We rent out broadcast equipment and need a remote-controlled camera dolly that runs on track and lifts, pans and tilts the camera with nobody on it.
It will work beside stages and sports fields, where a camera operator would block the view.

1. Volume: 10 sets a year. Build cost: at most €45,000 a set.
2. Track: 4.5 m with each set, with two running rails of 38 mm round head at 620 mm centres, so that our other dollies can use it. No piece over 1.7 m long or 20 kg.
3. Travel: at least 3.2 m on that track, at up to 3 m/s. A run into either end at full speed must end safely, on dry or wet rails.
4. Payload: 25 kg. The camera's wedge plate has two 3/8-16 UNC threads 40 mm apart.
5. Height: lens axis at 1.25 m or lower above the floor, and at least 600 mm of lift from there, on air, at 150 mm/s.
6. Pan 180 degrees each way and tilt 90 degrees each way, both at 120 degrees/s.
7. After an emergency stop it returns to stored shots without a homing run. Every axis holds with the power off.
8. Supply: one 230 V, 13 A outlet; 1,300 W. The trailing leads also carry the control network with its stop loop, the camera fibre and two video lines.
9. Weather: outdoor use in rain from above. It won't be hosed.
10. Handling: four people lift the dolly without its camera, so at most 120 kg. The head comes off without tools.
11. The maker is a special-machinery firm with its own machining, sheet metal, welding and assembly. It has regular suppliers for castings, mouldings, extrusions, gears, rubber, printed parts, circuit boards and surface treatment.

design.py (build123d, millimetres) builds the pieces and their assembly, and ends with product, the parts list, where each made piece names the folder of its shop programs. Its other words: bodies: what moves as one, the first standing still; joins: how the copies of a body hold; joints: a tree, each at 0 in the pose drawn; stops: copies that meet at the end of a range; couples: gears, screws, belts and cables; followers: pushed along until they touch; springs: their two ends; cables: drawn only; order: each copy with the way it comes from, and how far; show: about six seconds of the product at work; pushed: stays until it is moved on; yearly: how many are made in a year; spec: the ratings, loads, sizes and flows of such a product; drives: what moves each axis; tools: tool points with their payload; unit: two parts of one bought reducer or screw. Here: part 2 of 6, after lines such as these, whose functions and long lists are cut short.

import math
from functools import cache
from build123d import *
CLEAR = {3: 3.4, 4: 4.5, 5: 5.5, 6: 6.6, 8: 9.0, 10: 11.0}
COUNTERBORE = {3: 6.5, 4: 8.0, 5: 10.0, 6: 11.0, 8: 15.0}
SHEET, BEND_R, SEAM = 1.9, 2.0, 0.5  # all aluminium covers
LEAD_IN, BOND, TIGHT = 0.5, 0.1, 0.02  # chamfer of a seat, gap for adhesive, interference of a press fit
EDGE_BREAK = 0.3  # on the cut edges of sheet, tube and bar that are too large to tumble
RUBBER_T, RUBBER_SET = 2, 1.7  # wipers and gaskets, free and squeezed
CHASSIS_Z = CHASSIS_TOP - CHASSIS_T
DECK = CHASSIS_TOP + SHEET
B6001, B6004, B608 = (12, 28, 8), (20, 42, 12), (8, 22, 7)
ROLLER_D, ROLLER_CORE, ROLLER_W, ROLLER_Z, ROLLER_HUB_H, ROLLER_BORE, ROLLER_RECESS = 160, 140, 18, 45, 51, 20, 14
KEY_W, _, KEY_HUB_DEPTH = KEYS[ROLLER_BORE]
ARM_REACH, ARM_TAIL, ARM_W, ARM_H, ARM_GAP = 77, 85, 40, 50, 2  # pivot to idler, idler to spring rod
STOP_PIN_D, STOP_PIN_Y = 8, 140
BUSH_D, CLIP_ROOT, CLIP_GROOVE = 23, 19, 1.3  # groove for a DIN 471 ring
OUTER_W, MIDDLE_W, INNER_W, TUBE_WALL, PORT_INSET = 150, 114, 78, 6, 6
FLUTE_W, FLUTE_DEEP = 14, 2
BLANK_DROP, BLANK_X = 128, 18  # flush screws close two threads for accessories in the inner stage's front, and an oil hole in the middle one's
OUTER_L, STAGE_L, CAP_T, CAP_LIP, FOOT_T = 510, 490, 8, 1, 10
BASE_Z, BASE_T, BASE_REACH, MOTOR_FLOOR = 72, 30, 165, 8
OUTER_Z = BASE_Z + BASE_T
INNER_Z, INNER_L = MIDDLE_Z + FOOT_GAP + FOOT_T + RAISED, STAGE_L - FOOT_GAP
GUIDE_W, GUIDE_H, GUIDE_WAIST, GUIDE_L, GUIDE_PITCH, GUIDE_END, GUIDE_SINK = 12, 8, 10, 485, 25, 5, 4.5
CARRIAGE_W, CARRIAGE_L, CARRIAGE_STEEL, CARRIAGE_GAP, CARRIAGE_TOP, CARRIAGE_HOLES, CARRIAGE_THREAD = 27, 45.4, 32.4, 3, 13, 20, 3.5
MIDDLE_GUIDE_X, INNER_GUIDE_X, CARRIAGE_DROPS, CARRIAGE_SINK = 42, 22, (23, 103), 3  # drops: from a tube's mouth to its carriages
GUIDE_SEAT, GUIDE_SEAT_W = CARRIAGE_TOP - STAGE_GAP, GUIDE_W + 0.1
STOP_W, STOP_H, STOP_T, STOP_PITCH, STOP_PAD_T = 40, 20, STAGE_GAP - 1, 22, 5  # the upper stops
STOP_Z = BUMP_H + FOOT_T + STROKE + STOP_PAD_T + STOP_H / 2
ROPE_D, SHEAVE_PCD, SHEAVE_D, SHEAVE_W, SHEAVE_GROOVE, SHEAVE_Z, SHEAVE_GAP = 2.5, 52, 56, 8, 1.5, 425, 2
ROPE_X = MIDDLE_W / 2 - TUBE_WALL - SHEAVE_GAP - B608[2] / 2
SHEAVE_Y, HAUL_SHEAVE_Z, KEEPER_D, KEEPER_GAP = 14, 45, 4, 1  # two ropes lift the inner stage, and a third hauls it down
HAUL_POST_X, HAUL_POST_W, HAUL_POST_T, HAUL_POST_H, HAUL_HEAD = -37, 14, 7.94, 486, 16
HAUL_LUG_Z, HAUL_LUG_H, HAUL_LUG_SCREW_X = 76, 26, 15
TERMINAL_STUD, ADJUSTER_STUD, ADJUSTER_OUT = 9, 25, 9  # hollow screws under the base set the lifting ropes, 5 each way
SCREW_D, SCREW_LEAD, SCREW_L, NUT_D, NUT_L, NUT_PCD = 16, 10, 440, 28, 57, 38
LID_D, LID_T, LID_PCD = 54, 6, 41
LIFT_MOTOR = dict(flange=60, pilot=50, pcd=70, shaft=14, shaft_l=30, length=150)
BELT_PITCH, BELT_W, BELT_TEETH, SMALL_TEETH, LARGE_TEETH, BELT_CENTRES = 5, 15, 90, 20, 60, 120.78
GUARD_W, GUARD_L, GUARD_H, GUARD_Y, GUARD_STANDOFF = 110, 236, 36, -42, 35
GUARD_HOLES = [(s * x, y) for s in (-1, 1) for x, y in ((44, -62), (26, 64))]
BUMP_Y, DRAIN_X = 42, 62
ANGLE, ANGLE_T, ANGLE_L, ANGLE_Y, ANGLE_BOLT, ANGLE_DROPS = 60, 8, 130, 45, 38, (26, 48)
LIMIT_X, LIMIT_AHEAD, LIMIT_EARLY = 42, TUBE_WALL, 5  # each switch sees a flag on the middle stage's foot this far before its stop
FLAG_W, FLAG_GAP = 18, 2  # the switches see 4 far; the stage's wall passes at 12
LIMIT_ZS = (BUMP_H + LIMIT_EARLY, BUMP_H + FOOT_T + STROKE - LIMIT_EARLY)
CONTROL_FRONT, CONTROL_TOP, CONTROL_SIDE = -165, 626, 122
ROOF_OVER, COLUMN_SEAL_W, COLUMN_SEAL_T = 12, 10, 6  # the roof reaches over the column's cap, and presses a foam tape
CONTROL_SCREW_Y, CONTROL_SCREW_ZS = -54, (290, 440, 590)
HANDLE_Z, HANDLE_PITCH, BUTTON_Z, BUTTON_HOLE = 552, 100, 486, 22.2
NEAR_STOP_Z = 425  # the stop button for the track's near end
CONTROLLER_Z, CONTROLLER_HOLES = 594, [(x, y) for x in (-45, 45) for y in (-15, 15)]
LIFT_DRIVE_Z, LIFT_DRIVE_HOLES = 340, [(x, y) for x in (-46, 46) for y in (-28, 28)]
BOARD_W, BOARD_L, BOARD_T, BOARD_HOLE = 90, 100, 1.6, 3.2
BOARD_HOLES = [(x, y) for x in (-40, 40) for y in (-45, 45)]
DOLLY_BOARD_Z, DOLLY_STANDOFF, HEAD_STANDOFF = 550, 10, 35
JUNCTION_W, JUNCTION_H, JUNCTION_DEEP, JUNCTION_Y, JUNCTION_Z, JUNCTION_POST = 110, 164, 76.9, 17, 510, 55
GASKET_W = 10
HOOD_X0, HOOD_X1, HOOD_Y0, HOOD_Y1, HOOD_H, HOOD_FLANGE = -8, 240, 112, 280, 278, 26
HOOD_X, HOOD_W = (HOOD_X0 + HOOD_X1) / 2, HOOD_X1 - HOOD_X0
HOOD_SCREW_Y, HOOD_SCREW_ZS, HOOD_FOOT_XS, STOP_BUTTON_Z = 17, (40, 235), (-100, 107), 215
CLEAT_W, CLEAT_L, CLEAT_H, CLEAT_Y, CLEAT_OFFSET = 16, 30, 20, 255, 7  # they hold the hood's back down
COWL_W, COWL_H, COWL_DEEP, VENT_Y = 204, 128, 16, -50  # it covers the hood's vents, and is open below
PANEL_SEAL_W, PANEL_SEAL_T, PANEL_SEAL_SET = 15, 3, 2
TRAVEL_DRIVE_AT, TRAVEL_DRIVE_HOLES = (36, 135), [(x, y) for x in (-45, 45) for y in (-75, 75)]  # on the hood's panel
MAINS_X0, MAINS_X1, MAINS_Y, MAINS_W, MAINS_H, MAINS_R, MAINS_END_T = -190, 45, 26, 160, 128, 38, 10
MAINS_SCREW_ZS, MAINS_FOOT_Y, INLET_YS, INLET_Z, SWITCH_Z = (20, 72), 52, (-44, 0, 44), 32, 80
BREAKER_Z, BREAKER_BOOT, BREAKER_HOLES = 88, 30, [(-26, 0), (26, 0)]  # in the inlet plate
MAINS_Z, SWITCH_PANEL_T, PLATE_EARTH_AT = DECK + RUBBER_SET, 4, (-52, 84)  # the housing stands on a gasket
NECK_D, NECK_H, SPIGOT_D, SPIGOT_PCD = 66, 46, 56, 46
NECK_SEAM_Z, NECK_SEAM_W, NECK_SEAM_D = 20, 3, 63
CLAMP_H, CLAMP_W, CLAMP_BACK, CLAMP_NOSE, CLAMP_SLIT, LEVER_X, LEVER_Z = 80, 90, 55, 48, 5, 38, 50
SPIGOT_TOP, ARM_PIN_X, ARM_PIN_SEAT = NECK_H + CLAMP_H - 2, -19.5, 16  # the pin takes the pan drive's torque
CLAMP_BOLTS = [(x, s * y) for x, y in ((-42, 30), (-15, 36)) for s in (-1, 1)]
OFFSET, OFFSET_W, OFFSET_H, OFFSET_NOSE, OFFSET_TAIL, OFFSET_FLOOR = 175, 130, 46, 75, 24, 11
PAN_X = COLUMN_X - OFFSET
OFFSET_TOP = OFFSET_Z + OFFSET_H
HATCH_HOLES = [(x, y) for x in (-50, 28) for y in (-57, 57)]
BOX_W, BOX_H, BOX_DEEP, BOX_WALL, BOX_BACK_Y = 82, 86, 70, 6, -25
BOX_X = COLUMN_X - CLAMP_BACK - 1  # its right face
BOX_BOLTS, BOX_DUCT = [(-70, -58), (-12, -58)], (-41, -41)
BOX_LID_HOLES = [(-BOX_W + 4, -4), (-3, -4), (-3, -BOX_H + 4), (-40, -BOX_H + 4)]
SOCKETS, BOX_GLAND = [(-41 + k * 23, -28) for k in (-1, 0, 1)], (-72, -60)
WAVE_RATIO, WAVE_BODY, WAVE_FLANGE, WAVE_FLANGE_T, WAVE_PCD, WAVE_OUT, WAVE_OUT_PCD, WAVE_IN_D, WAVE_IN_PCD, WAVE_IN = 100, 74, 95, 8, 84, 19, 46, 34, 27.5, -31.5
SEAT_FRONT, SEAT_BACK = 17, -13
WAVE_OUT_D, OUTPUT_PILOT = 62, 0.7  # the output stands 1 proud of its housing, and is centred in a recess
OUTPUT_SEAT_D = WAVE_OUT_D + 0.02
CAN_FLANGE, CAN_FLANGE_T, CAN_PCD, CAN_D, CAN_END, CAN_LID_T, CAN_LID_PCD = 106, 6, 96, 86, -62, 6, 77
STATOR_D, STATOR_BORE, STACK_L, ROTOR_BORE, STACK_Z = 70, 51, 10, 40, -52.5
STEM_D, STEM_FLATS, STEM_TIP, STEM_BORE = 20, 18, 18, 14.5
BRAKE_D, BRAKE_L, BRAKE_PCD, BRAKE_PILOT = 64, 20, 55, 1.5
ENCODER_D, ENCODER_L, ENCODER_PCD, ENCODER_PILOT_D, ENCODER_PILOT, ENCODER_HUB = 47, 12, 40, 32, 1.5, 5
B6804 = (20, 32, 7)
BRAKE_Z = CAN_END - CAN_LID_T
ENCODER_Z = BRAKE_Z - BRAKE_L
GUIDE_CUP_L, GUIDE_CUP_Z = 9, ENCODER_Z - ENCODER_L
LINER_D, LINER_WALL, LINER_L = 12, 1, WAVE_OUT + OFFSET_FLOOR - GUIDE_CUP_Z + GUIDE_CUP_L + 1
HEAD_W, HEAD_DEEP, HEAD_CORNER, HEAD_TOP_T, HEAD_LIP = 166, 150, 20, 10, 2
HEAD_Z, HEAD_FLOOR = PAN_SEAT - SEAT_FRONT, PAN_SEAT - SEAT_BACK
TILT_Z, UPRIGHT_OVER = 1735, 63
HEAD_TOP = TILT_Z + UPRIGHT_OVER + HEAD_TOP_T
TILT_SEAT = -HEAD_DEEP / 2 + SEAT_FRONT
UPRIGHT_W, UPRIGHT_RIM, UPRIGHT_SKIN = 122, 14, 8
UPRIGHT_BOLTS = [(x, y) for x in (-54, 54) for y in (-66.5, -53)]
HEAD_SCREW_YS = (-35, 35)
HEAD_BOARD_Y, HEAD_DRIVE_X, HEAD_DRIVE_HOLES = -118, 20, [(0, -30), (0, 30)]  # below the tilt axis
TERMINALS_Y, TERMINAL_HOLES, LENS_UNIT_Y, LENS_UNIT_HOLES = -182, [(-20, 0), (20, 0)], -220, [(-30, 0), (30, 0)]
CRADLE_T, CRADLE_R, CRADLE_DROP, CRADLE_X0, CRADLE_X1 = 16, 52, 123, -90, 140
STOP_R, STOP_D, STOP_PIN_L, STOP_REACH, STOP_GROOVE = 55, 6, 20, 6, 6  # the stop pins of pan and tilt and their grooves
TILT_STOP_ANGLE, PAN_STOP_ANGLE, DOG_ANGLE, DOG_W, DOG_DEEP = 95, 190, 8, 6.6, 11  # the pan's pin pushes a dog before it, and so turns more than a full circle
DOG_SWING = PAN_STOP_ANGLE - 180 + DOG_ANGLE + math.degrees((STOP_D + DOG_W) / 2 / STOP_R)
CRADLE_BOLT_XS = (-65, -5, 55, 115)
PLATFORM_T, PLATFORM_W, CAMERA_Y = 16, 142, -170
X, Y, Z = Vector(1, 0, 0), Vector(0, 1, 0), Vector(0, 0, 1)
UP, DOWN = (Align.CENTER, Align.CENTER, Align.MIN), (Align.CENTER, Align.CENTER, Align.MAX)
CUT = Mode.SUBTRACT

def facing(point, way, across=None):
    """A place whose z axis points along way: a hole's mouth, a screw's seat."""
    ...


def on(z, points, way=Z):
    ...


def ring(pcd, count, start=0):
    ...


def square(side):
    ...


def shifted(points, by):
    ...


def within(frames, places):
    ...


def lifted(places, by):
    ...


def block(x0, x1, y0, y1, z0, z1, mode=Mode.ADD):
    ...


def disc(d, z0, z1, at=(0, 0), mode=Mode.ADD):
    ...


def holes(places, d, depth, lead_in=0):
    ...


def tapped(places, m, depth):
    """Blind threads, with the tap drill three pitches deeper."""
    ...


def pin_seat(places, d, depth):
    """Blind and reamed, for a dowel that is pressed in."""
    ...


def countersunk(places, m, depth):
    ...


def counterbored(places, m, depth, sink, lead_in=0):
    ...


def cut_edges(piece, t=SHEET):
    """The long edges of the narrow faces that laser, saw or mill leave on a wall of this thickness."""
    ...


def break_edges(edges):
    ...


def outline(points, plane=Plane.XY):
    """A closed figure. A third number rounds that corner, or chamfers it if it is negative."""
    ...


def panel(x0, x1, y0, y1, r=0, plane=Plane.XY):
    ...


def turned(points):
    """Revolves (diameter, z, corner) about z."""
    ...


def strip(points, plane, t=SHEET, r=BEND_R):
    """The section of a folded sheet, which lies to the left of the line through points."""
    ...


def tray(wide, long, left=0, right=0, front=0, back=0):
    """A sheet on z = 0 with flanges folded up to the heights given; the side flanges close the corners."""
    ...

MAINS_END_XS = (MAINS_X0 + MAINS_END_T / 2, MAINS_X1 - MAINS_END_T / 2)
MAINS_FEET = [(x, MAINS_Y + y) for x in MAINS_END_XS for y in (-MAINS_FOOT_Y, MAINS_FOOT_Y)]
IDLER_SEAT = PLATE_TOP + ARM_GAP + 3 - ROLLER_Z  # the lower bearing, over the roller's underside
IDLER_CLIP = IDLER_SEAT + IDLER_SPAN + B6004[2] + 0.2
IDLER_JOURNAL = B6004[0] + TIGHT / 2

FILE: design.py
def make_idler_shaft():
    with BuildPart() as shaft:  # z from the roller's underside
        low, top = ROLLER_RECESS + 1, IDLER_SEAT + ARM_H - 3
        turned([(0, low), (ROLLER_BORE - 0.03, low, -LEAD_IN), (ROLLER_BORE - 0.03, ROLLER_HUB_H), (25.5, ROLLER_HUB_H), (25.5, IDLER_SEAT), (IDLER_JOURNAL, IDLER_SEAT),
                (IDLER_JOURNAL, IDLER_CLIP), (CLIP_ROOT, IDLER_CLIP), (CLIP_ROOT, IDLER_CLIP + CLIP_GROOVE), (IDLER_JOURNAL, IDLER_CLIP + CLIP_GROOVE),
                (IDLER_JOURNAL, top, -0.3), (14.98, top), (14.98, top + 18, -LEAD_IN), (0, top + 18)])
        tapped([facing((0, 0, low), -Z)], 6, 16)
    return shaft.part


def make_roller_hub():
    with BuildPart() as hub:
        turned([(32, 0, -LEAD_IN), (ROLLER_CORE, 0, -1), (ROLLER_CORE, ROLLER_W, -1), (42, ROLLER_W, 3), (42, ROLLER_HUB_H, -1),
                (ROLLER_BORE, ROLLER_HUB_H, -LEAD_IN), (ROLLER_BORE, ROLLER_RECESS), (32, ROLLER_RECESS)])
        block(0, ROLLER_BORE / 2 + KEY_HUB_DEPTH, -KEY_W / 2, KEY_W / 2, 0, ROLLER_HUB_H, CUT)
    return hub.part


def make_roller_tyre():
    with BuildPart() as tyre:
        turned([(ROLLER_CORE + BOND, 0), (ROLLER_D, 0, -1), (ROLLER_D, ROLLER_W, -1), (ROLLER_CORE + BOND, ROLLER_W)])
    return tyre.part


# ================================================================ column
WAYS = (-Y, Y, -X, X)


def walls(width, z, ways=WAYS):
    """Places in the middle of a square tube's faces; their x is level."""
    return [facing(way * (width / 2) + Z * z, way, Z.cross(way)) for way in ways]


def pair(places, pitch):
    return within(places, [Pos(-pitch / 2, 0), Pos(pitch / 2, 0)])


def ports(width):
    return square(width - 2 * PORT_INSET)


def guides(width, x):
    """The middles of a stage's two rails; their x is upright."""
    return [facing((s * x, width / 2 - GUIDE_SEAT, GUIDE_L / 2), Y, Z) for s in (-1, 1)]


def carriages(width, length, x):
    """The four carriages in a tube's mouth, each at the underside of its rail."""
    return [facing((s * x, width / 2 - TUBE_WALL - CARRIAGE_TOP, length - drop), Y, Z) for s in (-1, 1) for drop in CARRIAGE_DROPS]


def carriage_screws(places, sunk=0):
    return within(places, on(CARRIAGE_TOP + TUBE_WALL - sunk, square(CARRIAGE_HOLES)))


GUIDE_HOLES = [(x - GUIDE_L / 2, 0) for x in range(GUIDE_END, GUIDE_L, GUIDE_PITCH)]
MIDDLE_GUIDES, INNER_GUIDES = guides(MIDDLE_W, MIDDLE_GUIDE_X), guides(INNER_W, INNER_GUIDE_X)
OUTER_CARRIAGES, MIDDLE_CARRIAGES = carriages(OUTER_W, OUTER_L, MIDDLE_GUIDE_X), carriages(MIDDLE_W, STAGE_L, INNER_GUIDE_X)


def tube_face(width):
    """The corners of a tube's outside, with a flute front and back."""
    half = width / 2
    face = [(half, half, 4), (FLUTE_W / 2, half, 0.8), (FLUTE_W / 2, half - FLUTE_DEEP, 0.8), (-FLUTE_W / 2, half - FLUTE_DEEP, 0.8), (-FLUTE_W / 2, half, 0.8), (-half, half, 4)]
    return face + [(-x, -y, r) for x, y, r in face]


def guide_seats(places):
    """Milled along the whole tube, and tapped for the rails."""
    with Locations(*places):
        Box(2 * STAGE_L, GUIDE_SEAT_W, GUIDE_SEAT, align=UP, mode=CUT)
    holes(within(places, on(0, GUIDE_HOLES)), 3, TUBE_WALL - GUIDE_SEAT)


def column_tube(width, length):
    """The extruded section, with a screw port in each corner."""
    inside, boss = width / 2 - TUBE_WALL, width / 2 - 2 * PORT_INSET
    corner = [(inside, boss, 1), (boss, boss, 4), (boss, inside, 1)]
    room = [(x * c - y * s, x * s + y * c, r) for c, s in ((1, 0), (0, 1), (-1, 0), (0, -1)) for x, y, r in corner]
    extrude(outline(tube_face(width)), length)
    extrude(outline(room), length, mode=CUT)
    holes(on(length, ports(width)), 4.2, length)
    holes(on(length, ports(width)) + on(0, ports(width), -Z), 5, 15)


def outer_face(z, way):
    """A place on the outer tube at a height over the floor."""
    return walls(OUTER_W, z - OUTER_Z, [way])[0]


ANGLE_SCREWS = pair([outer_face(CHASSIS_Z - drop, way) for way in (-X, X) for drop in ANGLE_DROPS], 2 * ANGLE_Y)
CONTROL_TAPS = [facing((s * OUTER_W / 2, CONTROL_SCREW_Y, z - OUTER_Z), X * s) for s in (-1, 1) for z in CONTROL_SCREW_ZS]
LIFT_DRIVE_TAPS = within([outer_face(LIFT_DRIVE_Z, -Y)], on(0, LIFT_DRIVE_HOLES))
BOARD_TAPS = within([outer_face(DOLLY_BOARD_Z, -Y)], on(0, BOARD_HOLES))
JUNCTION_TAPS = [facing((OUTER_W / 2, JUNCTION_Y + s * 28, JUNCTION_Z + s * JUNCTION_POST - OUTER_Z), X) for s in (-1, 1)]
LIMIT_TAPS = [facing((LIMIT_X, -OUTER_W / 2, z), -Y) for z in LIMIT_ZS]
STOP_PLACES = walls(OUTER_W, STOP_Z, WAYS[2:])
LIFT_SHEAVES = [Pos(0, SHEAVE_Y) * place for place in walls(MIDDLE_W, SHEAVE_Z, WAYS[2:])]
HAUL_SHEAVE = walls(MIDDLE_W, HAUL_SHEAVE_Z, [-Y])[0]
HAUL_SHEAVE_SCREW = HAUL_SHEAVE * Pos(0, 0, -FLUTE_DEEP)
KEEPER_R = (SHEAVE_D + KEEPER_D) / 2 + KEEPER_GAP
KEEPERS = within(LIFT_SHEAVES, [Pos(0, KEEPER_R)]) + [HAUL_SHEAVE * Pos(KEEPER_R / 2, -KEEPER_R * math.cos(math.pi / 6))]
HAUL_LUG = walls(INNER_W, HAUL_LUG_Z, [-Y])[0]
HAUL_LUG_HOLES = [(HAUL_LUG_SCREW_X, y) for y in (6, HAUL_LUG_H - 6)]
INNER_BLANKS = pair(walls(INNER_W, INNER_L - BLANK_DROP, [-Y]), 2 * BLANK_X)
MIDDLE_BLANKS = within(walls(MIDDLE_W, STAGE_L - BLANK_DROP, [-Y]), [Pos(BLANK_X, 0)])


def make_outer_tube():
    with BuildPart() as tube:
        column_tube(OUTER_W, OUTER_L)
        counterbored(carriage_screws(OUTER_CARRIAGES), 3, TUBE_WALL, CARRIAGE_SINK)
        countersunk(pair(STOP_PLACES, STOP_PITCH), 6, TUBE_WALL)
        holes(ANGLE_SCREWS, CLEAR[6], TUBE_WALL)
        for places, m in ((CONTROL_TAPS + LIFT_DRIVE_TAPS + JUNCTION_TAPS, 4), (BOARD_TAPS, 3), (LIMIT_TAPS, 12)):
            holes(places, m, TUBE_WALL)
    return tube.part


def make_middle_tube():
    with BuildPart() as tube:
        column_tube(MIDDLE_W, STAGE_L)
        guide_seats(MIDDLE_GUIDES)
        counterbored(carriage_screws(MIDDLE_CARRIAGES), 3, TUBE_WALL, CARRIAGE_SINK, EDGE_BREAK)
        countersunk(LIFT_SHEAVES, 5, TUBE_WALL)
        countersunk([HAUL_SHEAVE_SCREW], 5, TUBE_WALL - FLUTE_DEEP)
        holes(KEEPERS, KEEPER_D - TIGHT, TUBE_WALL)
        holes(MIDDLE_BLANKS, 6, TUBE_WALL)
    return tube.part


def make_inner_tube():
    with BuildPart() as tube:
        column_tube(INNER_W, INNER_L)
        guide_seats(INNER_GUIDES)
        holes(within([HAUL_LUG], on(0, HAUL_LUG_HOLES)), 4, TUBE_WALL)
        holes(INNER_BLANKS, 6, TUBE_WALL)
    return tube.part


def make_stop_block():
    with BuildPart() as stop:  # inside the outer tube, on z = 0
        extrude(panel(-STOP_W / 2, STOP_W / 2, -STOP_H / 2, STOP_H / 2), -STOP_T)
        holes(pair([Pos()], STOP_PITCH), 6, STOP_T)
    return stop.part


def make_stop_pad():
    with BuildPart() as pad:
        extrude(panel(-STOP_W / 2, STOP_W / 2, 1 - STOP_T / 2, STOP_T / 2 - 1, 1), STOP_PAD_T)
    return pad.part


def make_haul_post():
    with BuildPart() as post:  # it stands on the base, reaches through the middle stage's foot, and holds the hauling rope
        x0, x1, nose, chin = HAUL_POST_X - HAUL_POST_W / 2, HAUL_POST_X + HAUL_POST_W / 2, 6 - SHEAVE_PCD / 2, HAUL_POST_H - HAUL_HEAD
        extrude(outline([(x0, 0), (x1, 0), (x1, chin), (nose, chin), (nose, HAUL_POST_H, 3), (x0, HAUL_POST_H, 3)]), HAUL_POST_T / 2, both=True)
        tapped([facing((HAUL_POST_X, 0, 0), -Y)], 4, 12)
        holes([facing((-SHEAVE_PCD / 2, HAUL_POST_H, 0), Y)], 5, HAUL_HEAD)
    return post.part


def make_haul_lug():
    with BuildPart() as lug:  # on the inner stage's front
        extrude(panel(HAUL_LUG_SCREW_X - 6, SHEAVE_PCD / 2 + 7, 0, HAUL_LUG_H, 2), STOP_T)
        countersunk(on(STOP_T, HAUL_LUG_HOLES), 4, STOP_T)
        tapped([facing((SHEAVE_PCD / 2, 0, ROPE_X - INNER_W / 2), -Y)], 5, TERMINAL_STUD + 2)
    return lug.part


def tube_cap(width, stage, guide_x):
    with BuildPart() as cap:  # it clamps the wiper onto the tube's mouth
        rim, mouth, high = width / 2 + CAP_LIP, stage / 2 + 1.5, CAP_T - RUBBER_SET
        notch, back = GUIDE_W / 2 + 1.5, mouth + GUIDE_H - GUIDE_SEAT
        half = [(mouth, -mouth, 4), (mouth, mouth, 4), (guide_x + notch, mouth, 1), (guide_x + notch, back, 3), (guide_x - notch, back, 3), (guide_x - notch, mouth, 1)]
        extrude(panel(-rim, rim, -rim, rim, 4), high)
        extrude(outline(half + [(-x, y, r) for x, y, r in half[::-1]]), high, mode=CUT)
        countersunk(on(high, ports(width)), 5, high)
    return cap.part


def wiper(width, stage, guide_x):
    with BuildPart() as lip:  # its edge follows the stage's flutes and rails
        rim = width / 2 + CAP_LIP / 2
        extrude(panel(-rim, rim, -rim, rim, 4), RUBBER_T)
        extrude(outline(tube_face(stage)), RUBBER_T, mode=CUT)
        for x in (-guide_x, guide_x):
            block(x - GUIDE_W / 2, x + GUIDE_W / 2, 0, stage / 2 + GUIDE_H - GUIDE_SEAT, 0, RUBBER_T, CUT)
        holes(on(RUBBER_T, ports(width)), CLEAR[5], RUBBER_T)
    return lip.part


def make_outer_wiper():
    return wiper(OUTER_W, MIDDLE_W, MIDDLE_GUIDE_X)


def make_middle_wiper():
    return wiper(MIDDLE_W, INNER_W, INNER_GUIDE_X)


def make_outer_cap():
    return tube_cap(OUTER_W, MIDDLE_W, MIDDLE_GUIDE_X)


def make_middle_cap():
    return tube_cap(MIDDLE_W, INNER_W, INNER_GUIDE_X)


def make_column_cap():
    with BuildPart() as cap:
        rim = INNER_W / 2 + CAP_LIP
        extrude(panel(-rim, rim, -rim, rim, 4), CAP_T)
        countersunk(on(CAP_T, ports(INNER_W)), 5, CAP_T)
        holes(on(CAP_T, ring(SPIGOT_PCD, 4)), CLEAR[6], CAP_T)
        holes(on(CAP_T, [(0, 0)]), 30, CAP_T, LEAD_IN)
    return cap.part


ROPE_FIXED = [(x, SHEAVE_Y + SHEAVE_PCD / 2) for x in (-ROPE_X, ROPE_X)]
ROPE_MOVING = [(x, SHEAVE_Y - SHEAVE_PCD / 2) for x in (-ROPE_X, ROPE_X)]
HAUL_POST_AT = (HAUL_POST_X, -ROPE_X)
NUT_HOLES = ring(NUT_PCD, 4, 45)


def make_middle_foot():
    with BuildPart() as foot:  # a lug on each side meets the upper stop; the flag in front passes the limit switches
        rim, lug, flag = MIDDLE_W / 2 + CAP_LIP / 2, MIDDLE_W / 2 + STOP_T, OUTER_W / 2 - LIMIT_AHEAD - FLAG_GAP
        side = [(rim, -rim, 2), (rim, -STOP_W / 2, 5), (lug, -STOP_W / 2, 2), (lug, STOP_W / 2, 2), (rim, STOP_W / 2, 5), (rim, rim, 4)]
        x0, x1 = LIMIT_X - FLAG_W / 2, LIMIT_X + FLAG_W / 2
        extrude(outline(side + [(-x, y, r) for x, y, r in side[::-1]] + [(x0, -rim, 4), (x0, -flag, 1), (x1, -flag, 1), (x1, -rim, 4)]), FOOT_T)
        x, y = HAUL_POST_AT
        extrude(panel(x - HAUL_POST_W / 2 - 1, x + HAUL_POST_W / 2 + 1, y - HAUL_POST_T / 2 - 1, y + HAUL_POST_T / 2 + 1, 2.5), FOOT_T, mode=CUT)
        holes(on(0, [(0, 0)], -Z), NUT_D + 0.05, FOOT_T, LEAD_IN)
        holes(on(0, NUT_HOLES, -Z), 5, FOOT_T)
        holes(on(0, ROPE_FIXED, -Z), 9, FOOT_T)
        countersunk(on(0, ports(MIDDLE_W), -Z), 5, FOOT_T)
    return foot.part


def make_inner_foot():
    with BuildPart() as foot:  # a lug on each side takes a rope's end
        rim, lug, y = INNER_W / 2, MIDDLE_W / 2 - TUBE_WALL - 1, ROPE_MOVING[0][1]
        half = [(rim, -rim, 4), (rim, y - 17, 5), (lug, y - 10, 3), (lug, y + 10, 3), (rim, y + 17, 5), (rim, rim, 4)]
        extrude(outline(half + [(-x, y, r) for x, y, r in half[::-1]]), FOOT_T)
        holes(on(0, [(0, 0)], -Z), NUT_D + 4, FOOT_T)
        holes(on(0, ROPE_MOVING, -Z), 5, FOOT_T)
        countersunk(on(0, ports(INNER_W), -Z), 5, FOOT_T)
    return foot.part


LIFT_MOTOR_HOLES = shifted(ring(LIFT_MOTOR["pcd"], 4, 45), (0, -BELT_CENTRES))


def make_column_base():
    with BuildPart() as base:
        half = OUTER_W / 2 + CAP_LIP
        side = [(half, half, 5), (half, -half, 5), (44, -half - 8, 8), (44, -BASE_REACH, 8)]
        extrude(outline(side + [(-x, y, r) for x, y, r in side[::-1]]), BASE_T)
        block(-half, half, -BASE_REACH, -half - 10, MOTOR_FLOOR, BASE_T, CUT)
        with BuildSketch():  # the motor slides to tighten the belt
            with Locations((0, -BELT_CENTRES)):
                SlotCenterToCenter(4, LIFT_MOTOR["pilot"] + 0.2, rotation=90)
            with Locations(*LIFT_MOTOR_HOLES):
                SlotCenterToCenter(4, CLEAR[5], rotation=90)
        extrude(amount=MOTOR_FLOOR, mode=CUT)
        centre = on(BASE_T, [(0, 0)])
        holes(centre, LID_D + 0.4, LID_T + 0.2)
        holes(lifted(centre, -LID_T - 0.2), B6001[1], 2 * B6001[2] - 0.2, LEAD_IN)
        holes(centre, 24.5, BASE_T)
        tapped(on(BASE_T - LID_T - 0.2, ring(LID_PCD, 4)), 4, 12)
        holes(on(0, ROPE_FIXED, -Z), 6.8, BASE_T)
        holes(on(0, ROPE_FIXED, -Z), 8, ADJUSTER_STUD - 1)
        counterbored(on(0, [HAUL_POST_AT], -Z), 4, BASE_T, BASE_T - 10)
        tapped(on(BASE_T, [(0, -BUMP_Y), (0, BUMP_Y)]), 6, 14)
        countersunk(on(0, ports(OUTER_W), -Z), 5, BASE_T)
        tapped(on(0, GUARD_HOLES, -Z), 4, 8)
        holes(on(BASE_T, [(-DRAIN_X, 0), (DRAIN_X, 0)]), 6.5, BASE_T)  # drains
    return base.part


def make_belt_guard():
    with BuildPart() as guard:
        tray(GUARD_W, GUARD_L, *[GUARD_H] * 4)
        holes(on(SHEET, shifted(GUARD_HOLES, (0, -GUARD_Y))), 5, SHEET)
    return guard.part


def make_bearing_lid():
    with BuildPart() as lid:  # presses on the outer rings
        turned([(24.5, 0), (LID_D, 0, -LEAD_IN), (LID_D, LID_T, -LEAD_IN), (24.5, LID_T)])
        countersunk(on(LID_T, ring(LID_PCD, 4)), 4, LID_T)
    return lid.part


def make_rope_sheave():
    with BuildPart() as sheave:  # its bearing stands on z = 0
        low, groove, middle = B608[2] - SHEAVE_W, SHEAVE_GROOVE, B608[2] / 2
        root = SHEAVE_PCD - ROPE_D
        turned([(19, low), (SHEAVE_D, low, -LEAD_IN), (SHEAVE_D, middle - groove), (root + 2 * groove, middle - groove), (root + 2 * groove, middle + groove), (SHEAVE_D, middle + groove),
                (SHEAVE_D, B608[2], -LEAD_IN), (B608[1] - TIGHT / 2, B608[2], -LEAD_IN), (B608[1] - TIGHT / 2, 0), (19, 0)])
        with Locations((0, 0, middle)):
            Torus(root / 2 + groove, groove, mode=CUT)
    return sheave.part


def make_sheave_pin():
    with BuildPart() as pin:
        top = B608[2] + SHEAVE_GAP - 0.2
        turned([(5, -2), (11.5, -2, -0.3), (11.5, 0), (B608[0] - 0.01, 0), (B608[0] - 0.01, top, -0.3), (5, top)])
    return pin.part


def make_column_angle():
    with BuildPart() as angle:  # its corner lies where the column meets the chassis
        extrude(outline([(0, 0), (ANGLE, 0), (ANGLE, -ANGLE_T), (ANGLE_T, -ANGLE_T), (ANGLE_T, -ANGLE), (0, -ANGLE)], Plane.XZ), ANGLE_L / 2, both=True)
        holes(on(0, [(ANGLE_BOLT, -ANGLE_Y), (ANGLE_BOLT, ANGLE_Y)]), CLEAR[10], ANGLE_T)
        holes([facing((0, y, -drop), -X) for y in (-ANGLE_Y, ANGLE_Y) for drop in ANGLE_DROPS], CLEAR[6], ANGLE_T)
    return angle.part


# ================================================================ housings
CONTROL_H = CONTROL_TOP - DECK
CONTROL_Z = (CONTROL_TOP + DECK) / 2
CONTROL_W = OUTER_W + 2 * SHEET


def control_front(z, points=((0, 0),)):
    """Places on the control housing's front; it looks along -z."""
    return on(0, shifted(points, (0, z - CONTROL_Z)), -Z)


def make_control_housing():
    with BuildPart() as housing:
        tray(CONTROL_W, CONTROL_H, CONTROL_SIDE, CONTROL_SIDE, back=ROOF_OVER - CONTROL_FRONT - OUTER_W / 2)
        for s in (-1, 1):  # the sides clear the column's cap
            block(s * OUTER_W / 2, s * CONTROL_W, OUTER_Z + OUTER_L - 1 - CONTROL_Z, CONTROL_H, -CONTROL_FRONT - OUTER_W / 2 - 2, CONTROL_SIDE, CUT)
        break_edges(cut_edges(housing))
        holes([facing((s * CONTROL_W / 2, z - CONTROL_Z, CONTROL_SCREW_Y - CONTROL_FRONT), X * s) for s in (-1, 1) for z in CONTROL_SCREW_ZS], 5, SHEET)
        holes(control_front(CONTROLLER_Z, CONTROLLER_HOLES), CLEAR[4], SHEET)
        holes(pair(control_front(HANDLE_Z), HANDLE_PITCH), CLEAR[5], SHEET)
        holes(control_front(BUTTON_Z) + control_front(NEAR_STOP_Z), BUTTON_HOLE, SHEET)
    return housing.part


JUNCTION_HOLES = [(s * -28, s * JUNCTION_POST) for s in (-1, 1)]
JUNCTION_GLAND = facing((12, JUNCTION_H / 2, 42), Y)
JUNCTION_OUTLET = facing((25, -JUNCTION_H / 2, 30), -Y)
JUNCTION_SOCKET = facing((JUNCTION_W / 2, 55, 22), X)
JUNCTION_LOOP = facing((30, 25, 0), -Z)
JUNCTION_RETURNS = [facing((x, -JUNCTION_H / 2, 59), -Y) for x in (32, 2)]


def make_junction_box():
    with BuildPart() as box:  # its rim presses a gasket against the column
        tray(JUNCTION_W, JUNCTION_H, *[JUNCTION_DEEP - RUBBER_SET] * 4)
        holes(on(0, JUNCTION_HOLES, -Z), CLEAR[4], SHEET)
        holes([JUNCTION_GLAND], 36.4, SHEET)
        holes([JUNCTION_OUTLET], 20.4, SHEET)
        holes([JUNCTION_SOCKET, JUNCTION_LOOP, *JUNCTION_RETURNS], 12.3, SHEET)
    return box.part


def frame_gasket(wide, long):
    """It lies under the rim of a housing of these sizes."""
    with BuildPart() as gasket:
        x, y = wide / 2 + 2, long / 2 + 2
        extrude(panel(-x, x, -y, y, 2), RUBBER_T)
        extrude(panel(GASKET_W - x, x - GASKET_W, GASKET_W - y, y - GASKET_W, 2), RUBBER_T, mode=CUT)
    return gasket.part


def make_junction_gasket():
    return frame_gasket(JUNCTION_W, JUNCTION_H)


STOP_BUTTON_PLACES = [facing((0, STOP_BUTTON_Z - HOOD_H / 2, 0), -Z), facing((HOOD_W / 2, STOP_BUTTON_Z - HOOD_H / 2, 48), X)]

HOOD_BOND = facing((95, 30, 0), -Z, -X)
HOOD_CLEAT_SCREWS = [facing((s * HOOD_W / 2, (CLEAT_H - HOOD_H) / 2, HOOD_Y1 - CLEAT_Y + CLEAT_OFFSET), X * s) for s in (-1, 1)]


def make_motor_hood():
    with BuildPart() as hood:  # its back lies on z = 0
        deep = HOOD_Y1 - HOOD_Y0
        tray(HOOD_W, HOOD_H, deep, deep, back=deep)
        holes([facing((s * HOOD_W / 2, z - HOOD_H / 2, deep - HOOD_SCREW_Y), X * s) for s in (-1, 1) for z in HOOD_SCREW_ZS], 5, SHEET)
        holes(HOOD_CLEAT_SCREWS, 5, SHEET)
        holes([HOOD_BOND], CLEAR[5], SHEET)
        holes(STOP_BUTTON_PLACES, 22.3, SHEET)
        with BuildSketch():  # vents
            with Locations((0, VENT_Y)):
                with GridLocations(100, 14, 2, 8):
                    SlotOverall(80, 4)
        extrude(amount=SHEET, mode=CUT)
    return hood.part


def make_vent_cowl():
    with BuildPart() as cowl:
        tray(COWL_W, COWL_H, COWL_DEEP, COWL_DEEP, back=COWL_DEEP)
    return cowl.part


def make_hood_cleat():
    with BuildPart() as cleat:
        extrude(panel(-CLEAT_W / 2, CLEAT_W / 2, -CLEAT_L / 2, CLEAT_L / 2, 2), CLEAT_H)
        holes(on(CLEAT_H, [(0, CLEAT_OFFSET)]), CLEAR[5], CLEAT_H)
        holes([facing((CLEAT_W / 2, -CLEAT_OFFSET, CLEAT_H / 2), X)], 4, CLEAT_W)
    return cleat.part


PANEL_W, PANEL_H = HOOD_W - 2 * SHEET, HOOD_H - SHEET - PANEL_SEAL_SET
PANEL_NUTS = [facing((s * (PANEL_W / 2 - SHEET), z - PANEL_H / 2, HOOD_SCREW_Y), X * -s) for s in (-1, 1) for z in HOOD_SCREW_ZS]
PANEL_DRIVE = (-TRAVEL_DRIVE_AT[0], TRAVEL_DRIVE_AT[1] - PANEL_H / 2)


def make_hood_panel():
    with BuildPart() as wall:
        tray(PANEL_W, PANEL_H, *[HOOD_FLANGE] * 4)
        holes(PANEL_NUTS, 5.4, SHEET)
        holes([facing((-x, -PANEL_H / 2, HOOD_SCREW_Y), -Y) for x in HOOD_FOOT_XS], 6.2, SHEET)
        holes(on(0, shifted(TRAVEL_DRIVE_HOLES, PANEL_DRIVE), -Z), CLEAR[4], SHEET)
    return wall.part


INLET_TAPS = [facing((s * MAINS_W / 2, z, 0), X * s) for s in (-1, 1) for z in MAINS_SCREW_ZS]
SWITCH_END_TAPS = INLET_TAPS[:2]  # none where the motor hood would hide them
MAINS_BOND = facing((MAINS_W / 2 + SHEET, 60, -50), X)


def mains_arch(by=0):
    """The outline of an end plate, grown by so much."""
    x, top, r = MAINS_W / 2 + by, MAINS_H + by, MAINS_R + 0.5 + by
    return outline([(-x, 0), (x, 0), (x, top, r), (-x, top, r)])


def mains_end(taps):
    extrude(mains_arch(), MAINS_END_T / 2, both=True)
    holes(on(MAINS_END_T / 2, [PLATE_EARTH_AT]), 5, MAINS_END_T)
    tapped(taps, 4, 10)
    tapped([facing((x, 0, 0), -Y) for x in (-MAINS_FOOT_Y, MAINS_FOOT_Y)], 5, 14)


def make_inlet_plate():
    with BuildPart() as plate:
        mains_end(INLET_TAPS)
        holes(on(MAINS_END_T / 2, [(x, INLET_Z) for x in INLET_YS]), 20, MAINS_END_T)
        holes(on(MAINS_END_T / 2, [(0, BREAKER_Z)]), BREAKER_BOOT + 0.5, MAINS_END_T)
        holes(on(MAINS_END_T / 2, shifted(BREAKER_HOLES, (0, BREAKER_Z))), CLEAR[4], MAINS_END_T)
    return plate.part


def make_switch_plate():
    with BuildPart() as plate:
        mains_end(SWITCH_END_TAPS)
        extrude(panel(-22, 22, SWITCH_Z - 27, SWITCH_Z + 27, 7, Plane.XY.offset(MAINS_END_T / 2 - SWITCH_PANEL_T)), -MAINS_END_T, mode=CUT)  # a 22 mm switch clamps 1 to 6 of panel
        holes(on(MAINS_END_T / 2, [(0, SWITCH_Z)]), 22.3, SWITCH_PANEL_T)
    return plate.part


def make_end_plate_gasket():
    with BuildPart() as gasket:  # inside an end plate; the cover presses on its edge
        extrude(mains_arch(1.2), RUBBER_T)
        extrude(mains_arch(-7), RUBBER_T, mode=CUT)
    return gasket.part


def make_mains_gasket():
    with BuildPart() as gasket:
        x, y = (MAINS_X1 - MAINS_X0) / 2, MAINS_W / 2 + SHEET + 2
        extrude(panel(-x - 1, x + 1, -y, y, 2), RUBBER_T)
        extrude(panel(MAINS_END_T + 4 - x, x - MAINS_END_T - 4, GASKET_W - y, y - GASKET_W, 2), RUBBER_T, mode=CUT)
        holes(on(RUBBER_T, shifted(MAINS_FEET, (-MAINS_X0 - x, -MAINS_Y))), CLEAR[5], RUBBER_T)
    return gasket.part


def make_mains_cover():
    with BuildPart() as cover:
        x, top = MAINS_W / 2 + SHEET, MAINS_H + SHEET + 0.2
        extrude(strip([(x, 0), (x, top), (-x, top), (-x, 0)], Plane.XY, r=MAINS_R), (MAINS_X1 - MAINS_X0) / 2, both=True)
        reach = (MAINS_END_XS[1] - MAINS_END_XS[0]) / 2
        holes(lifted(within([Pos(0, 0, -reach)], INLET_TAPS) + within([Pos(0, 0, reach)], SWITCH_END_TAPS), SHEET), 5, SHEET)
        holes([MAINS_BOND], CLEAR[5], SHEET)
    return cover.part


def make_axis_board():
    with BuildPart() as board:
        extrude(panel(-BOARD_W / 2, BOARD_W / 2, -BOARD_L / 2, BOARD_L / 2), BOARD_T)
        holes(on(BOARD_T, BOARD_HOLES), BOARD_HOLE, BOARD_T)
    return board.part


# ================================================================ offset arm
def make_column_spigot():
    with BuildPart() as spigot:
        low, high = NECK_SEAM_Z, NECK_SEAM_Z + NECK_SEAM_W
        turned([(22, -5), (29.96, -5, -LEAD_IN), (29.96, 0), (NECK_D, 0, -LEAD_IN), (NECK_D, low), (NECK_SEAM_D, low), (NECK_SEAM_D, high), (NECK_D, high),
                (NECK_D, NECK_H, -1), (SPIGOT_D - 0.05, NECK_H), (SPIGOT_D - 0.05, SPIGOT_TOP, -1.5), (22, SPIGOT_TOP)])
        pin_seat(on(SPIGOT_TOP, [(ARM_PIN_X, 0)]), STOP_PIN_D, ARM_PIN_SEAT)
        tapped(on(0, ring(SPIGOT_PCD, 4), -Z), 6, 15)
    return spigot.part


def make_arm_clamp():
    with BuildPart() as clamp:
        y = CLAMP_W / 2
        extrude(outline([(-CLAMP_BACK, -y, 4), (CLAMP_NOSE, -y, 4), (CLAMP_NOSE, y, 4), (-CLAMP_BACK, y, 4)]), CLAMP_H)
        block(0, CLAMP_NOSE, -y, y, CLAMP_H - 1, CLAMP_H, CUT)  # the jaws stand free of the arm
        holes(on(0, [(0, 0)], -Z), SPIGOT_D, CLAMP_H, LEAD_IN)
        block(0, CLAMP_NOSE, -CLAMP_SLIT / 2, CLAMP_SLIT / 2, 0, CLAMP_H, CUT)
        holes([facing((LEVER_X, -y, LEVER_Z), -Y)], CLEAR[8], y)
        tapped([facing((LEVER_X, CLAMP_SLIT / 2, LEVER_Z), -Y)], 8, 20)
        tapped(on(CLAMP_H, CLAMP_BOLTS), 8, 20)
    return clamp.part


OFFSET_BOX_BOLTS = [(BOX_X + x - PAN_X, y) for x, y in BOX_BOLTS]


def output_seat(top, way):
    """The pilot, the screw holes, the recess for the shaft's end and the liner's seat, for a reducer's output in the face z = top."""
    centre = on(top, [(0, 0)], way)
    holes(centre, OUTPUT_SEAT_D, OUTPUT_PILOT)
    holes(lifted(centre, -OUTPUT_PILOT), 30, 2)
    holes(lifted(on(top, ring(WAVE_OUT_PCD, 8), way), -OUTPUT_PILOT), CLEAR[4], CRADLE_T - OUTPUT_PILOT)
    holes(lifted(centre, -OUTPUT_PILOT - 2), LINER_D + 0.03, CRADLE_T - OUTPUT_PILOT - 2)

def make_offset_arm():
    with BuildPart() as arm:  # the pan axis is z
        y, end, room = OFFSET_W / 2, OFFSET + OFFSET_TAIL, OFFSET_H - OUTPUT_PILOT - OFFSET_FLOOR
        extrude(outline([(-OFFSET_NOSE, -y, 20), (end, -y, 10), (end, y, 10), (-OFFSET_NOSE, y, 20)]), OFFSET_H)
        duct_x, duct_y = BOX_X + BOX_DUCT[0] - PAN_X, BOX_DUCT[1]
        extrude(outline([(-56, duct_y - 8, 7), (duct_x + 8, duct_y - 8, 7), (duct_x + 8, duct_y + 8, 7), (32, duct_y + 8, 7), (32, 49, 7), (-56, 49, 7)]), room, mode=CUT)  # cable way
        extrude(panel(44, OFFSET - CLAMP_BACK - 4, -14, 53, 7), room, mode=CUT)
        output_seat(OFFSET_H, Z)
        holes(on(OFFSET_H, [(STOP_R, 0)]), STOP_D - TIGHT, OFFSET_H - room)  # reamed for the stop pin
        counterbored(on(OFFSET_H, shifted(CLAMP_BOLTS, (OFFSET, 0))), 8, OFFSET_H, 12)
        counterbored(on(OFFSET_H, OFFSET_BOX_BOLTS), 4, OFFSET_H, 12)
        tapped(on(0, HATCH_HOLES, -Z), 3, 8)
        with BuildSketch():  # the clamp centres the arm, and the pin only clocks it
            with Locations((OFFSET + ARM_PIN_X, 0)):
                SlotCenterToCenter(3, STOP_PIN_D + 0.04)
        extrude(amount=14, mode=CUT)
    return arm.part


def make_arm_hatch():
    with BuildPart() as hatch:
        extrude(panel(-61, BOX_X - BOX_W - PAN_X - 1, -62, 62, 5), -SHEET)
        holes(on(0, HATCH_HOLES), CLEAR[3], SHEET)
    return hatch.part


BOX_SHAPE = [(0, 0, 0), (-BOX_W, 0, 0), (-BOX_W, -50, 3), (-68, -50, 8.5), (-68, -62, 3), (-45, -62, 8.5), (-45, -BOX_H, 3), (0, -BOX_H, 3)]


def make_socket_box():
    with BuildPart() as box:  # open at the back, z = 0; it hangs from y = 0
        extrude(outline(BOX_SHAPE), BOX_DEEP)
        w = BOX_WALL
        extrude(outline([(-w, -w, 9), (w - BOX_W, -w, 9), (w - BOX_W, -44, 9), (-39, -44, 3), (-39, w - BOX_H, 9), (-w, w - BOX_H, 9)]), BOX_DEEP - 5, mode=CUT)
        holes(on(BOX_DEEP, SOCKETS), 12, 5)
        tapped(on(0, BOX_LID_HOLES, -Z), 3, 8)
        holes([facing((x, 0, BOX_BACK_Y - y), Y) for x, y in BOX_BOLTS], 4, 2 * w)
        holes([facing((BOX_DUCT[0], 0, BOX_BACK_Y - BOX_DUCT[1]), Y)], 14, w)
        holes([facing((0, BOX_GLAND[1], BOX_BACK_Y - BOX_GLAND[0]), X)], 36, 2 * w)
    return box.part


def make_socket_box_lid():
    with BuildPart() as lid:
        extrude(outline(BOX_SHAPE), -SHEET)
        holes(on(0, BOX_LID_HOLES), CLEAR[3], SHEET)
    return lid.part


def make_socket_plate():
    with BuildPart() as plate:
        extrude(panel(2 - BOX_W, -2, SOCKETS[0][1] - 17, SOCKETS[0][1] + 17, 4), SHEET)
        holes(on(SHEET, SOCKETS), 12.3, SHEET)
    return plate.part


# ================================================================ pan and tilt drive, with its output along +z
def drive_seat():
    """The reducer's bore and the threads for it and for the motor housing, in the head's base and upright."""
    holes(on(SEAT_FRONT, [(0, 0)]), WAVE_FLANGE + 3, SEAT_FRONT)
    holes(on(0, [(0, 0)]), WAVE_BODY, -SEAT_BACK, LEAD_IN)
    holes(on(0, ring(WAVE_PCD, 12)), 3, -SEAT_BACK)
    tapped(on(SEAT_BACK, ring(CAN_PCD, 4, 45), -Z), 4, 8)


MOTOR_LEAD = facing((CAN_D / 2, 0, STACK_Z - 4), X)


def make_motor_housing():
    with BuildPart() as can:
        neck = SEAT_BACK - CAN_FLANGE_T
        turned([(WAVE_BODY + 0.03, SEAT_BACK, -LEAD_IN), (CAN_FLANGE, SEAT_BACK, -LEAD_IN), (CAN_FLANGE, neck, -LEAD_IN), (CAN_D, neck), (CAN_D, CAN_END, -LEAD_IN),
                (STATOR_D - 3, CAN_END, -LEAD_IN), (STATOR_D - 3, STACK_Z), (STATOR_D + 0.05, STACK_Z), (STATOR_D + 0.05, -27, -LEAD_IN), (WAVE_BODY + 0.03, -27)])
        holes(on(SEAT_BACK, ring(CAN_PCD, 4, 45)), CLEAR[4], CAN_FLANGE_T)
        tapped(on(CAN_END, ring(CAN_LID_PCD, 4, 45), -Z), 3, 8)
        holes([MOTOR_LEAD], 6, 12)
    return can.part


def make_motor_lid():
    with BuildPart() as lid:  # it holds the rotor's bearing, and centres the brake
        rim, inside, seat = BRAKE_Z - BRAKE_PILOT, CAN_END + 2, B6804[1] - TIGHT / 2
        turned([(seat - 3, BRAKE_Z), (BRAKE_D + 0.03, BRAKE_Z), (BRAKE_D + 0.03, rim, -LEAD_IN), (CAN_D, rim, -LEAD_IN), (CAN_D, CAN_END), (STATOR_D - 3.04, CAN_END), (STATOR_D - 3.04, inside, -LEAD_IN),
                (seat, inside, -LEAD_IN), (seat, inside - B6804[2]), (seat - 3, inside - B6804[2])])
        holes(on(rim, ring(CAN_LID_PCD, 4, 45), -Z), CLEAR[3], CAN_END - rim)
        holes(on(BRAKE_Z, ring(BRAKE_PCD, 3, 90), -Z), 3, CAN_LID_T + 2)
    return lid.part


def make_rotor_shaft():
    with BuildPart() as shaft:
        seat, end, stem = STACK_Z + STACK_L, GUIDE_CUP_Z - ENCODER_HUB, STEM_D + TIGHT / 2
        turned([(WAVE_IN_D + 0.02, WAVE_IN + 4, -LEAD_IN), (45, WAVE_IN + 4, -LEAD_IN), (45, seat), (ROTOR_BORE - 0.04, seat), (ROTOR_BORE - 0.04, STACK_Z, -LEAD_IN), (stem, STACK_Z),
                (stem, ENCODER_Z, -0.3), (STEM_TIP - 0.04, ENCODER_Z), (STEM_TIP - 0.04, end, -0.3), (STEM_BORE, end), (STEM_BORE, WAVE_IN, -LEAD_IN), (WAVE_IN_D + 0.02, WAVE_IN)])
        holes(on(WAVE_IN, ring(WAVE_IN_PCD, 6)), CLEAR[3], WAVE_IN - STACK_Z)
        for side in (-1, 1):  # flats drive the brake's disc
            block(side * STEM_FLATS / 2, side * STEM_D, -STEM_D, STEM_D, ENCODER_Z, BRAKE_Z + 1, CUT)
    return shaft.part


def make_cable_liner():
    with BuildPart() as liner:
        disc(LINER_D, -LINER_L, 0)
        disc(LINER_D - 2 * LINER_WALL, -LINER_L, 0, mode=CUT)
    return liner.part


def make_liner_guide():
    with BuildPart() as cup:  # it sits over the encoder, and holds the liner's free end clear of the rotor
        rim, floor = ENCODER_D + 5, ENCODER_HUB + 1
        turned([(ENCODER_D + 0.1, 1.5), (rim, 1.5), (rim, -GUIDE_CUP_L, -LEAD_IN), (LINER_D + 0.2, -GUIDE_CUP_L), (LINER_D + 0.2, -floor, -1), (28, -floor), (28, 0), (ENCODER_D + 0.1, 0)])
        holes(on(-GUIDE_CUP_L, ring(ENCODER_PCD, 2), -Z), CLEAR[3], GUIDE_CUP_L)
    return cup.part


# ================================================================ head
def head_plan(front, plane):
    """The outline inside the head's cover; front is the side, +y or -y, that carries the cradle."""
    x, y, cut = HEAD_W / 2 - SHEET, HEAD_DEEP / 2 - SHEET - 0.2, HEAD_CORNER - 0.6
    half = [(x - cut - 2.1, front * HEAD_DEEP / 2, 1), (x, front * (y - cut), 3), (x, -front * (y - cut), 3), (x - cut, -front * y, 3)]
    return outline(half + [(-x, y, r) for x, y, r in half[::-1]], plane)


def head_edge(z):
    return [facing((s * (HEAD_W / 2 - SHEET), y, z), X * s) for s in (-1, 1) for y in HEAD_SCREW_YS]


def stop_arc(middle, half, width, plane):
    """A slot along the stop pins' circle."""
    with BuildSketch(plane) as slot:
        SlotArc(Edge.make_circle(STOP_R, start_angle=middle - half, end_angle=middle + half), width)
    return slot.sketch


def make_head_base():
    with BuildPart() as base:  # upside down, as the pan drive lies
        extrude(head_plan(1, Plane.XY.offset(SEAT_BACK)), SEAT_FRONT - SEAT_BACK)
        drive_seat()
        groove, slot = DOG_W + 1, DOG_W + 0.4
        with BuildSketch(Plane.XY.offset(SEAT_FRONT)):  # for the pan's stop pin
            Circle(STOP_R + groove / 2)
            Circle(STOP_R - groove / 2, mode=CUT)
        extrude(amount=-STOP_GROOVE, mode=CUT)
        extrude(stop_arc(180, DOG_ANGLE + DOG_SWING - math.degrees((slot - DOG_W) / 2 / STOP_R), slot, Plane.XY.offset(SEAT_FRONT)), -DOG_DEEP, mode=CUT)
        counterbored(on(SEAT_FRONT, [(x, -y) for x, y in UPRIGHT_BOLTS]), 6, SEAT_FRONT - SEAT_BACK, 7)
        tapped(head_edge(SEAT_FRONT - 10), 4, 10)
    return base.part


def make_pan_stop_dog():
    with BuildPart() as dog:  # it lies on the arm, and slides in the deep part of the base's groove
        extrude(stop_arc(180, DOG_ANGLE, DOG_W, Plane.XY), HEAD_Z - OFFSET_TOP + DOG_DEEP - 0.3)
    return dog.part


UPRIGHT_FLOOR = SEAT_FRONT - UPRIGHT_SKIN
HEAD_DRIVE_TAPS = on(UPRIGHT_FLOOR, [p for s in (-1, 1) for p in shifted(HEAD_DRIVE_HOLES, (s * HEAD_DRIVE_X, HEAD_BOARD_Y))], -Z)
HEAD_BOARD_TAPS = on(UPRIGHT_FLOOR, shifted(BOARD_HOLES, (0, HEAD_BOARD_Y)), -Z)
TERMINAL_TAPS = on(UPRIGHT_FLOOR, shifted(TERMINAL_HOLES, (0, TERMINALS_Y)), -Z)
LENS_UNIT_TAPS = on(UPRIGHT_FLOOR, shifted(LENS_UNIT_HOLES, (0, LENS_UNIT_Y)), -Z)
TOP_BOLTS = [(x, -60) for x in (-45, 45)]


def make_head_upright():
    with BuildPart() as upright:  # the tilt axis is z
        x, low = UPRIGHT_W / 2, HEAD_FLOOR - TILT_Z
        extrude(panel(-x, x, low, UPRIGHT_OVER, 0, Plane.XY.offset(SEAT_BACK)), SEAT_FRONT - SEAT_BACK)
        extrude(panel(UPRIGHT_RIM - x, x - UPRIGHT_RIM, low - 20, -60, 8, Plane.XY.offset(SEAT_BACK)), UPRIGHT_FLOOR - SEAT_BACK, mode=CUT)
        drive_seat()
        extrude(stop_arc(270, TILT_STOP_ANGLE, STOP_D + 1, Plane.XY.offset(SEAT_FRONT)), -STOP_GROOVE, mode=CUT)  # for the cradle's stop pin
        holes(HEAD_DRIVE_TAPS + HEAD_BOARD_TAPS + TERMINAL_TAPS + LENS_UNIT_TAPS, 3, UPRIGHT_SKIN)
        tapped([facing((x, low, TILT_SEAT - y), -Y) for x, y in UPRIGHT_BOLTS], 6, 15)
        tapped([facing((x, UPRIGHT_OVER, TILT_SEAT - y), Y) for x, y in TOP_BOLTS], 5, 12)
    return upright.part


def make_head_top():
    with BuildPart() as top:  # its lip lies over the cover's edge
        x, y, c = HEAD_W / 2 + 0.5, HEAD_DEEP / 2 + 0.5, HEAD_CORNER
        half = [(x - c, -y, 2), (x, c - y, 4), (x, y - c, 4), (x - c, y, 4)]
        extrude(head_plan(-1, Plane.XY), HEAD_TOP_T)
        extrude(outline(half + [(-x, y, r) for x, y, r in half[::-1]], Plane.XY.offset(HEAD_TOP_T)), -HEAD_LIP)
        countersunk(on(HEAD_TOP_T, TOP_BOLTS), 5, HEAD_TOP_T)
        tapped(head_edge((HEAD_TOP_T - HEAD_LIP) / 2), 4, 10)
    return top.part


HEAD_COVER_HOLES = lifted(head_edge(10) + head_edge(HEAD_TOP - HEAD_Z - (HEAD_TOP_T + HEAD_LIP) / 2), SHEET)


def make_head_cover():
    with BuildPart() as cover:
        x, y, c = HEAD_W / 2, HEAD_DEEP / 2, HEAD_CORNER
        half = [(x - c, -y), (x, c - y), (x, y - c), (x - c, y)]
        extrude(strip(half + [(-x, y) for x, y in half[::-1]], Plane.XY), HEAD_TOP - HEAD_LIP - 0.2 - HEAD_Z)
        break_edges(cut_edges(cover))
        holes(HEAD_COVER_HOLES, CLEAR[4], SHEET)
    return cover.part


CRADLE_BOLTS = [(x, PLATFORM_T / 2 - CRADLE_DROP) for x in CRADLE_BOLT_XS]


def make_cradle_cheek():
    with BuildPart() as cheek:  # its face z = 0 looks at the tilt drive
        extrude(outline([(CRADLE_X0, -CRADLE_DROP, 3), (CRADLE_X1, -CRADLE_DROP, 3), (CRADLE_X1, 30 - CRADLE_DROP, 12), (CRADLE_R - 12, CRADLE_R, 40), (12 - CRADLE_R, CRADLE_R, 40), (CRADLE_X0, 30 - CRADLE_DROP, 12)]), CRADLE_T)
        extrude(outline([(-62, -92, 7), (112, -92, 7), (92, -64, 7), (-53, -64, 7)]), CRADLE_T, mode=CUT)
        holes(on(0, [(0, -STOP_R)], -Z), STOP_D - TIGHT, CRADLE_T)  # reamed for the stop pin
        output_seat(0, -Z)
        holes(on(CRADLE_T, ring(WAVE_OUT_PCD, 8)), COUNTERBORE[4], CRADLE_T - OUTPUT_PILOT - OFFSET_FLOOR)
        counterbored(on(0, CRADLE_BOLTS, -Z), 6, CRADLE_T, 6.5)
    return cheek.part


PLATFORM_Y = TILT_SEAT - WAVE_OUT + OUTPUT_PILOT - CRADLE_T
PLATFORM_SLOT_Y = CAMERA_Y - PLATFORM_Y
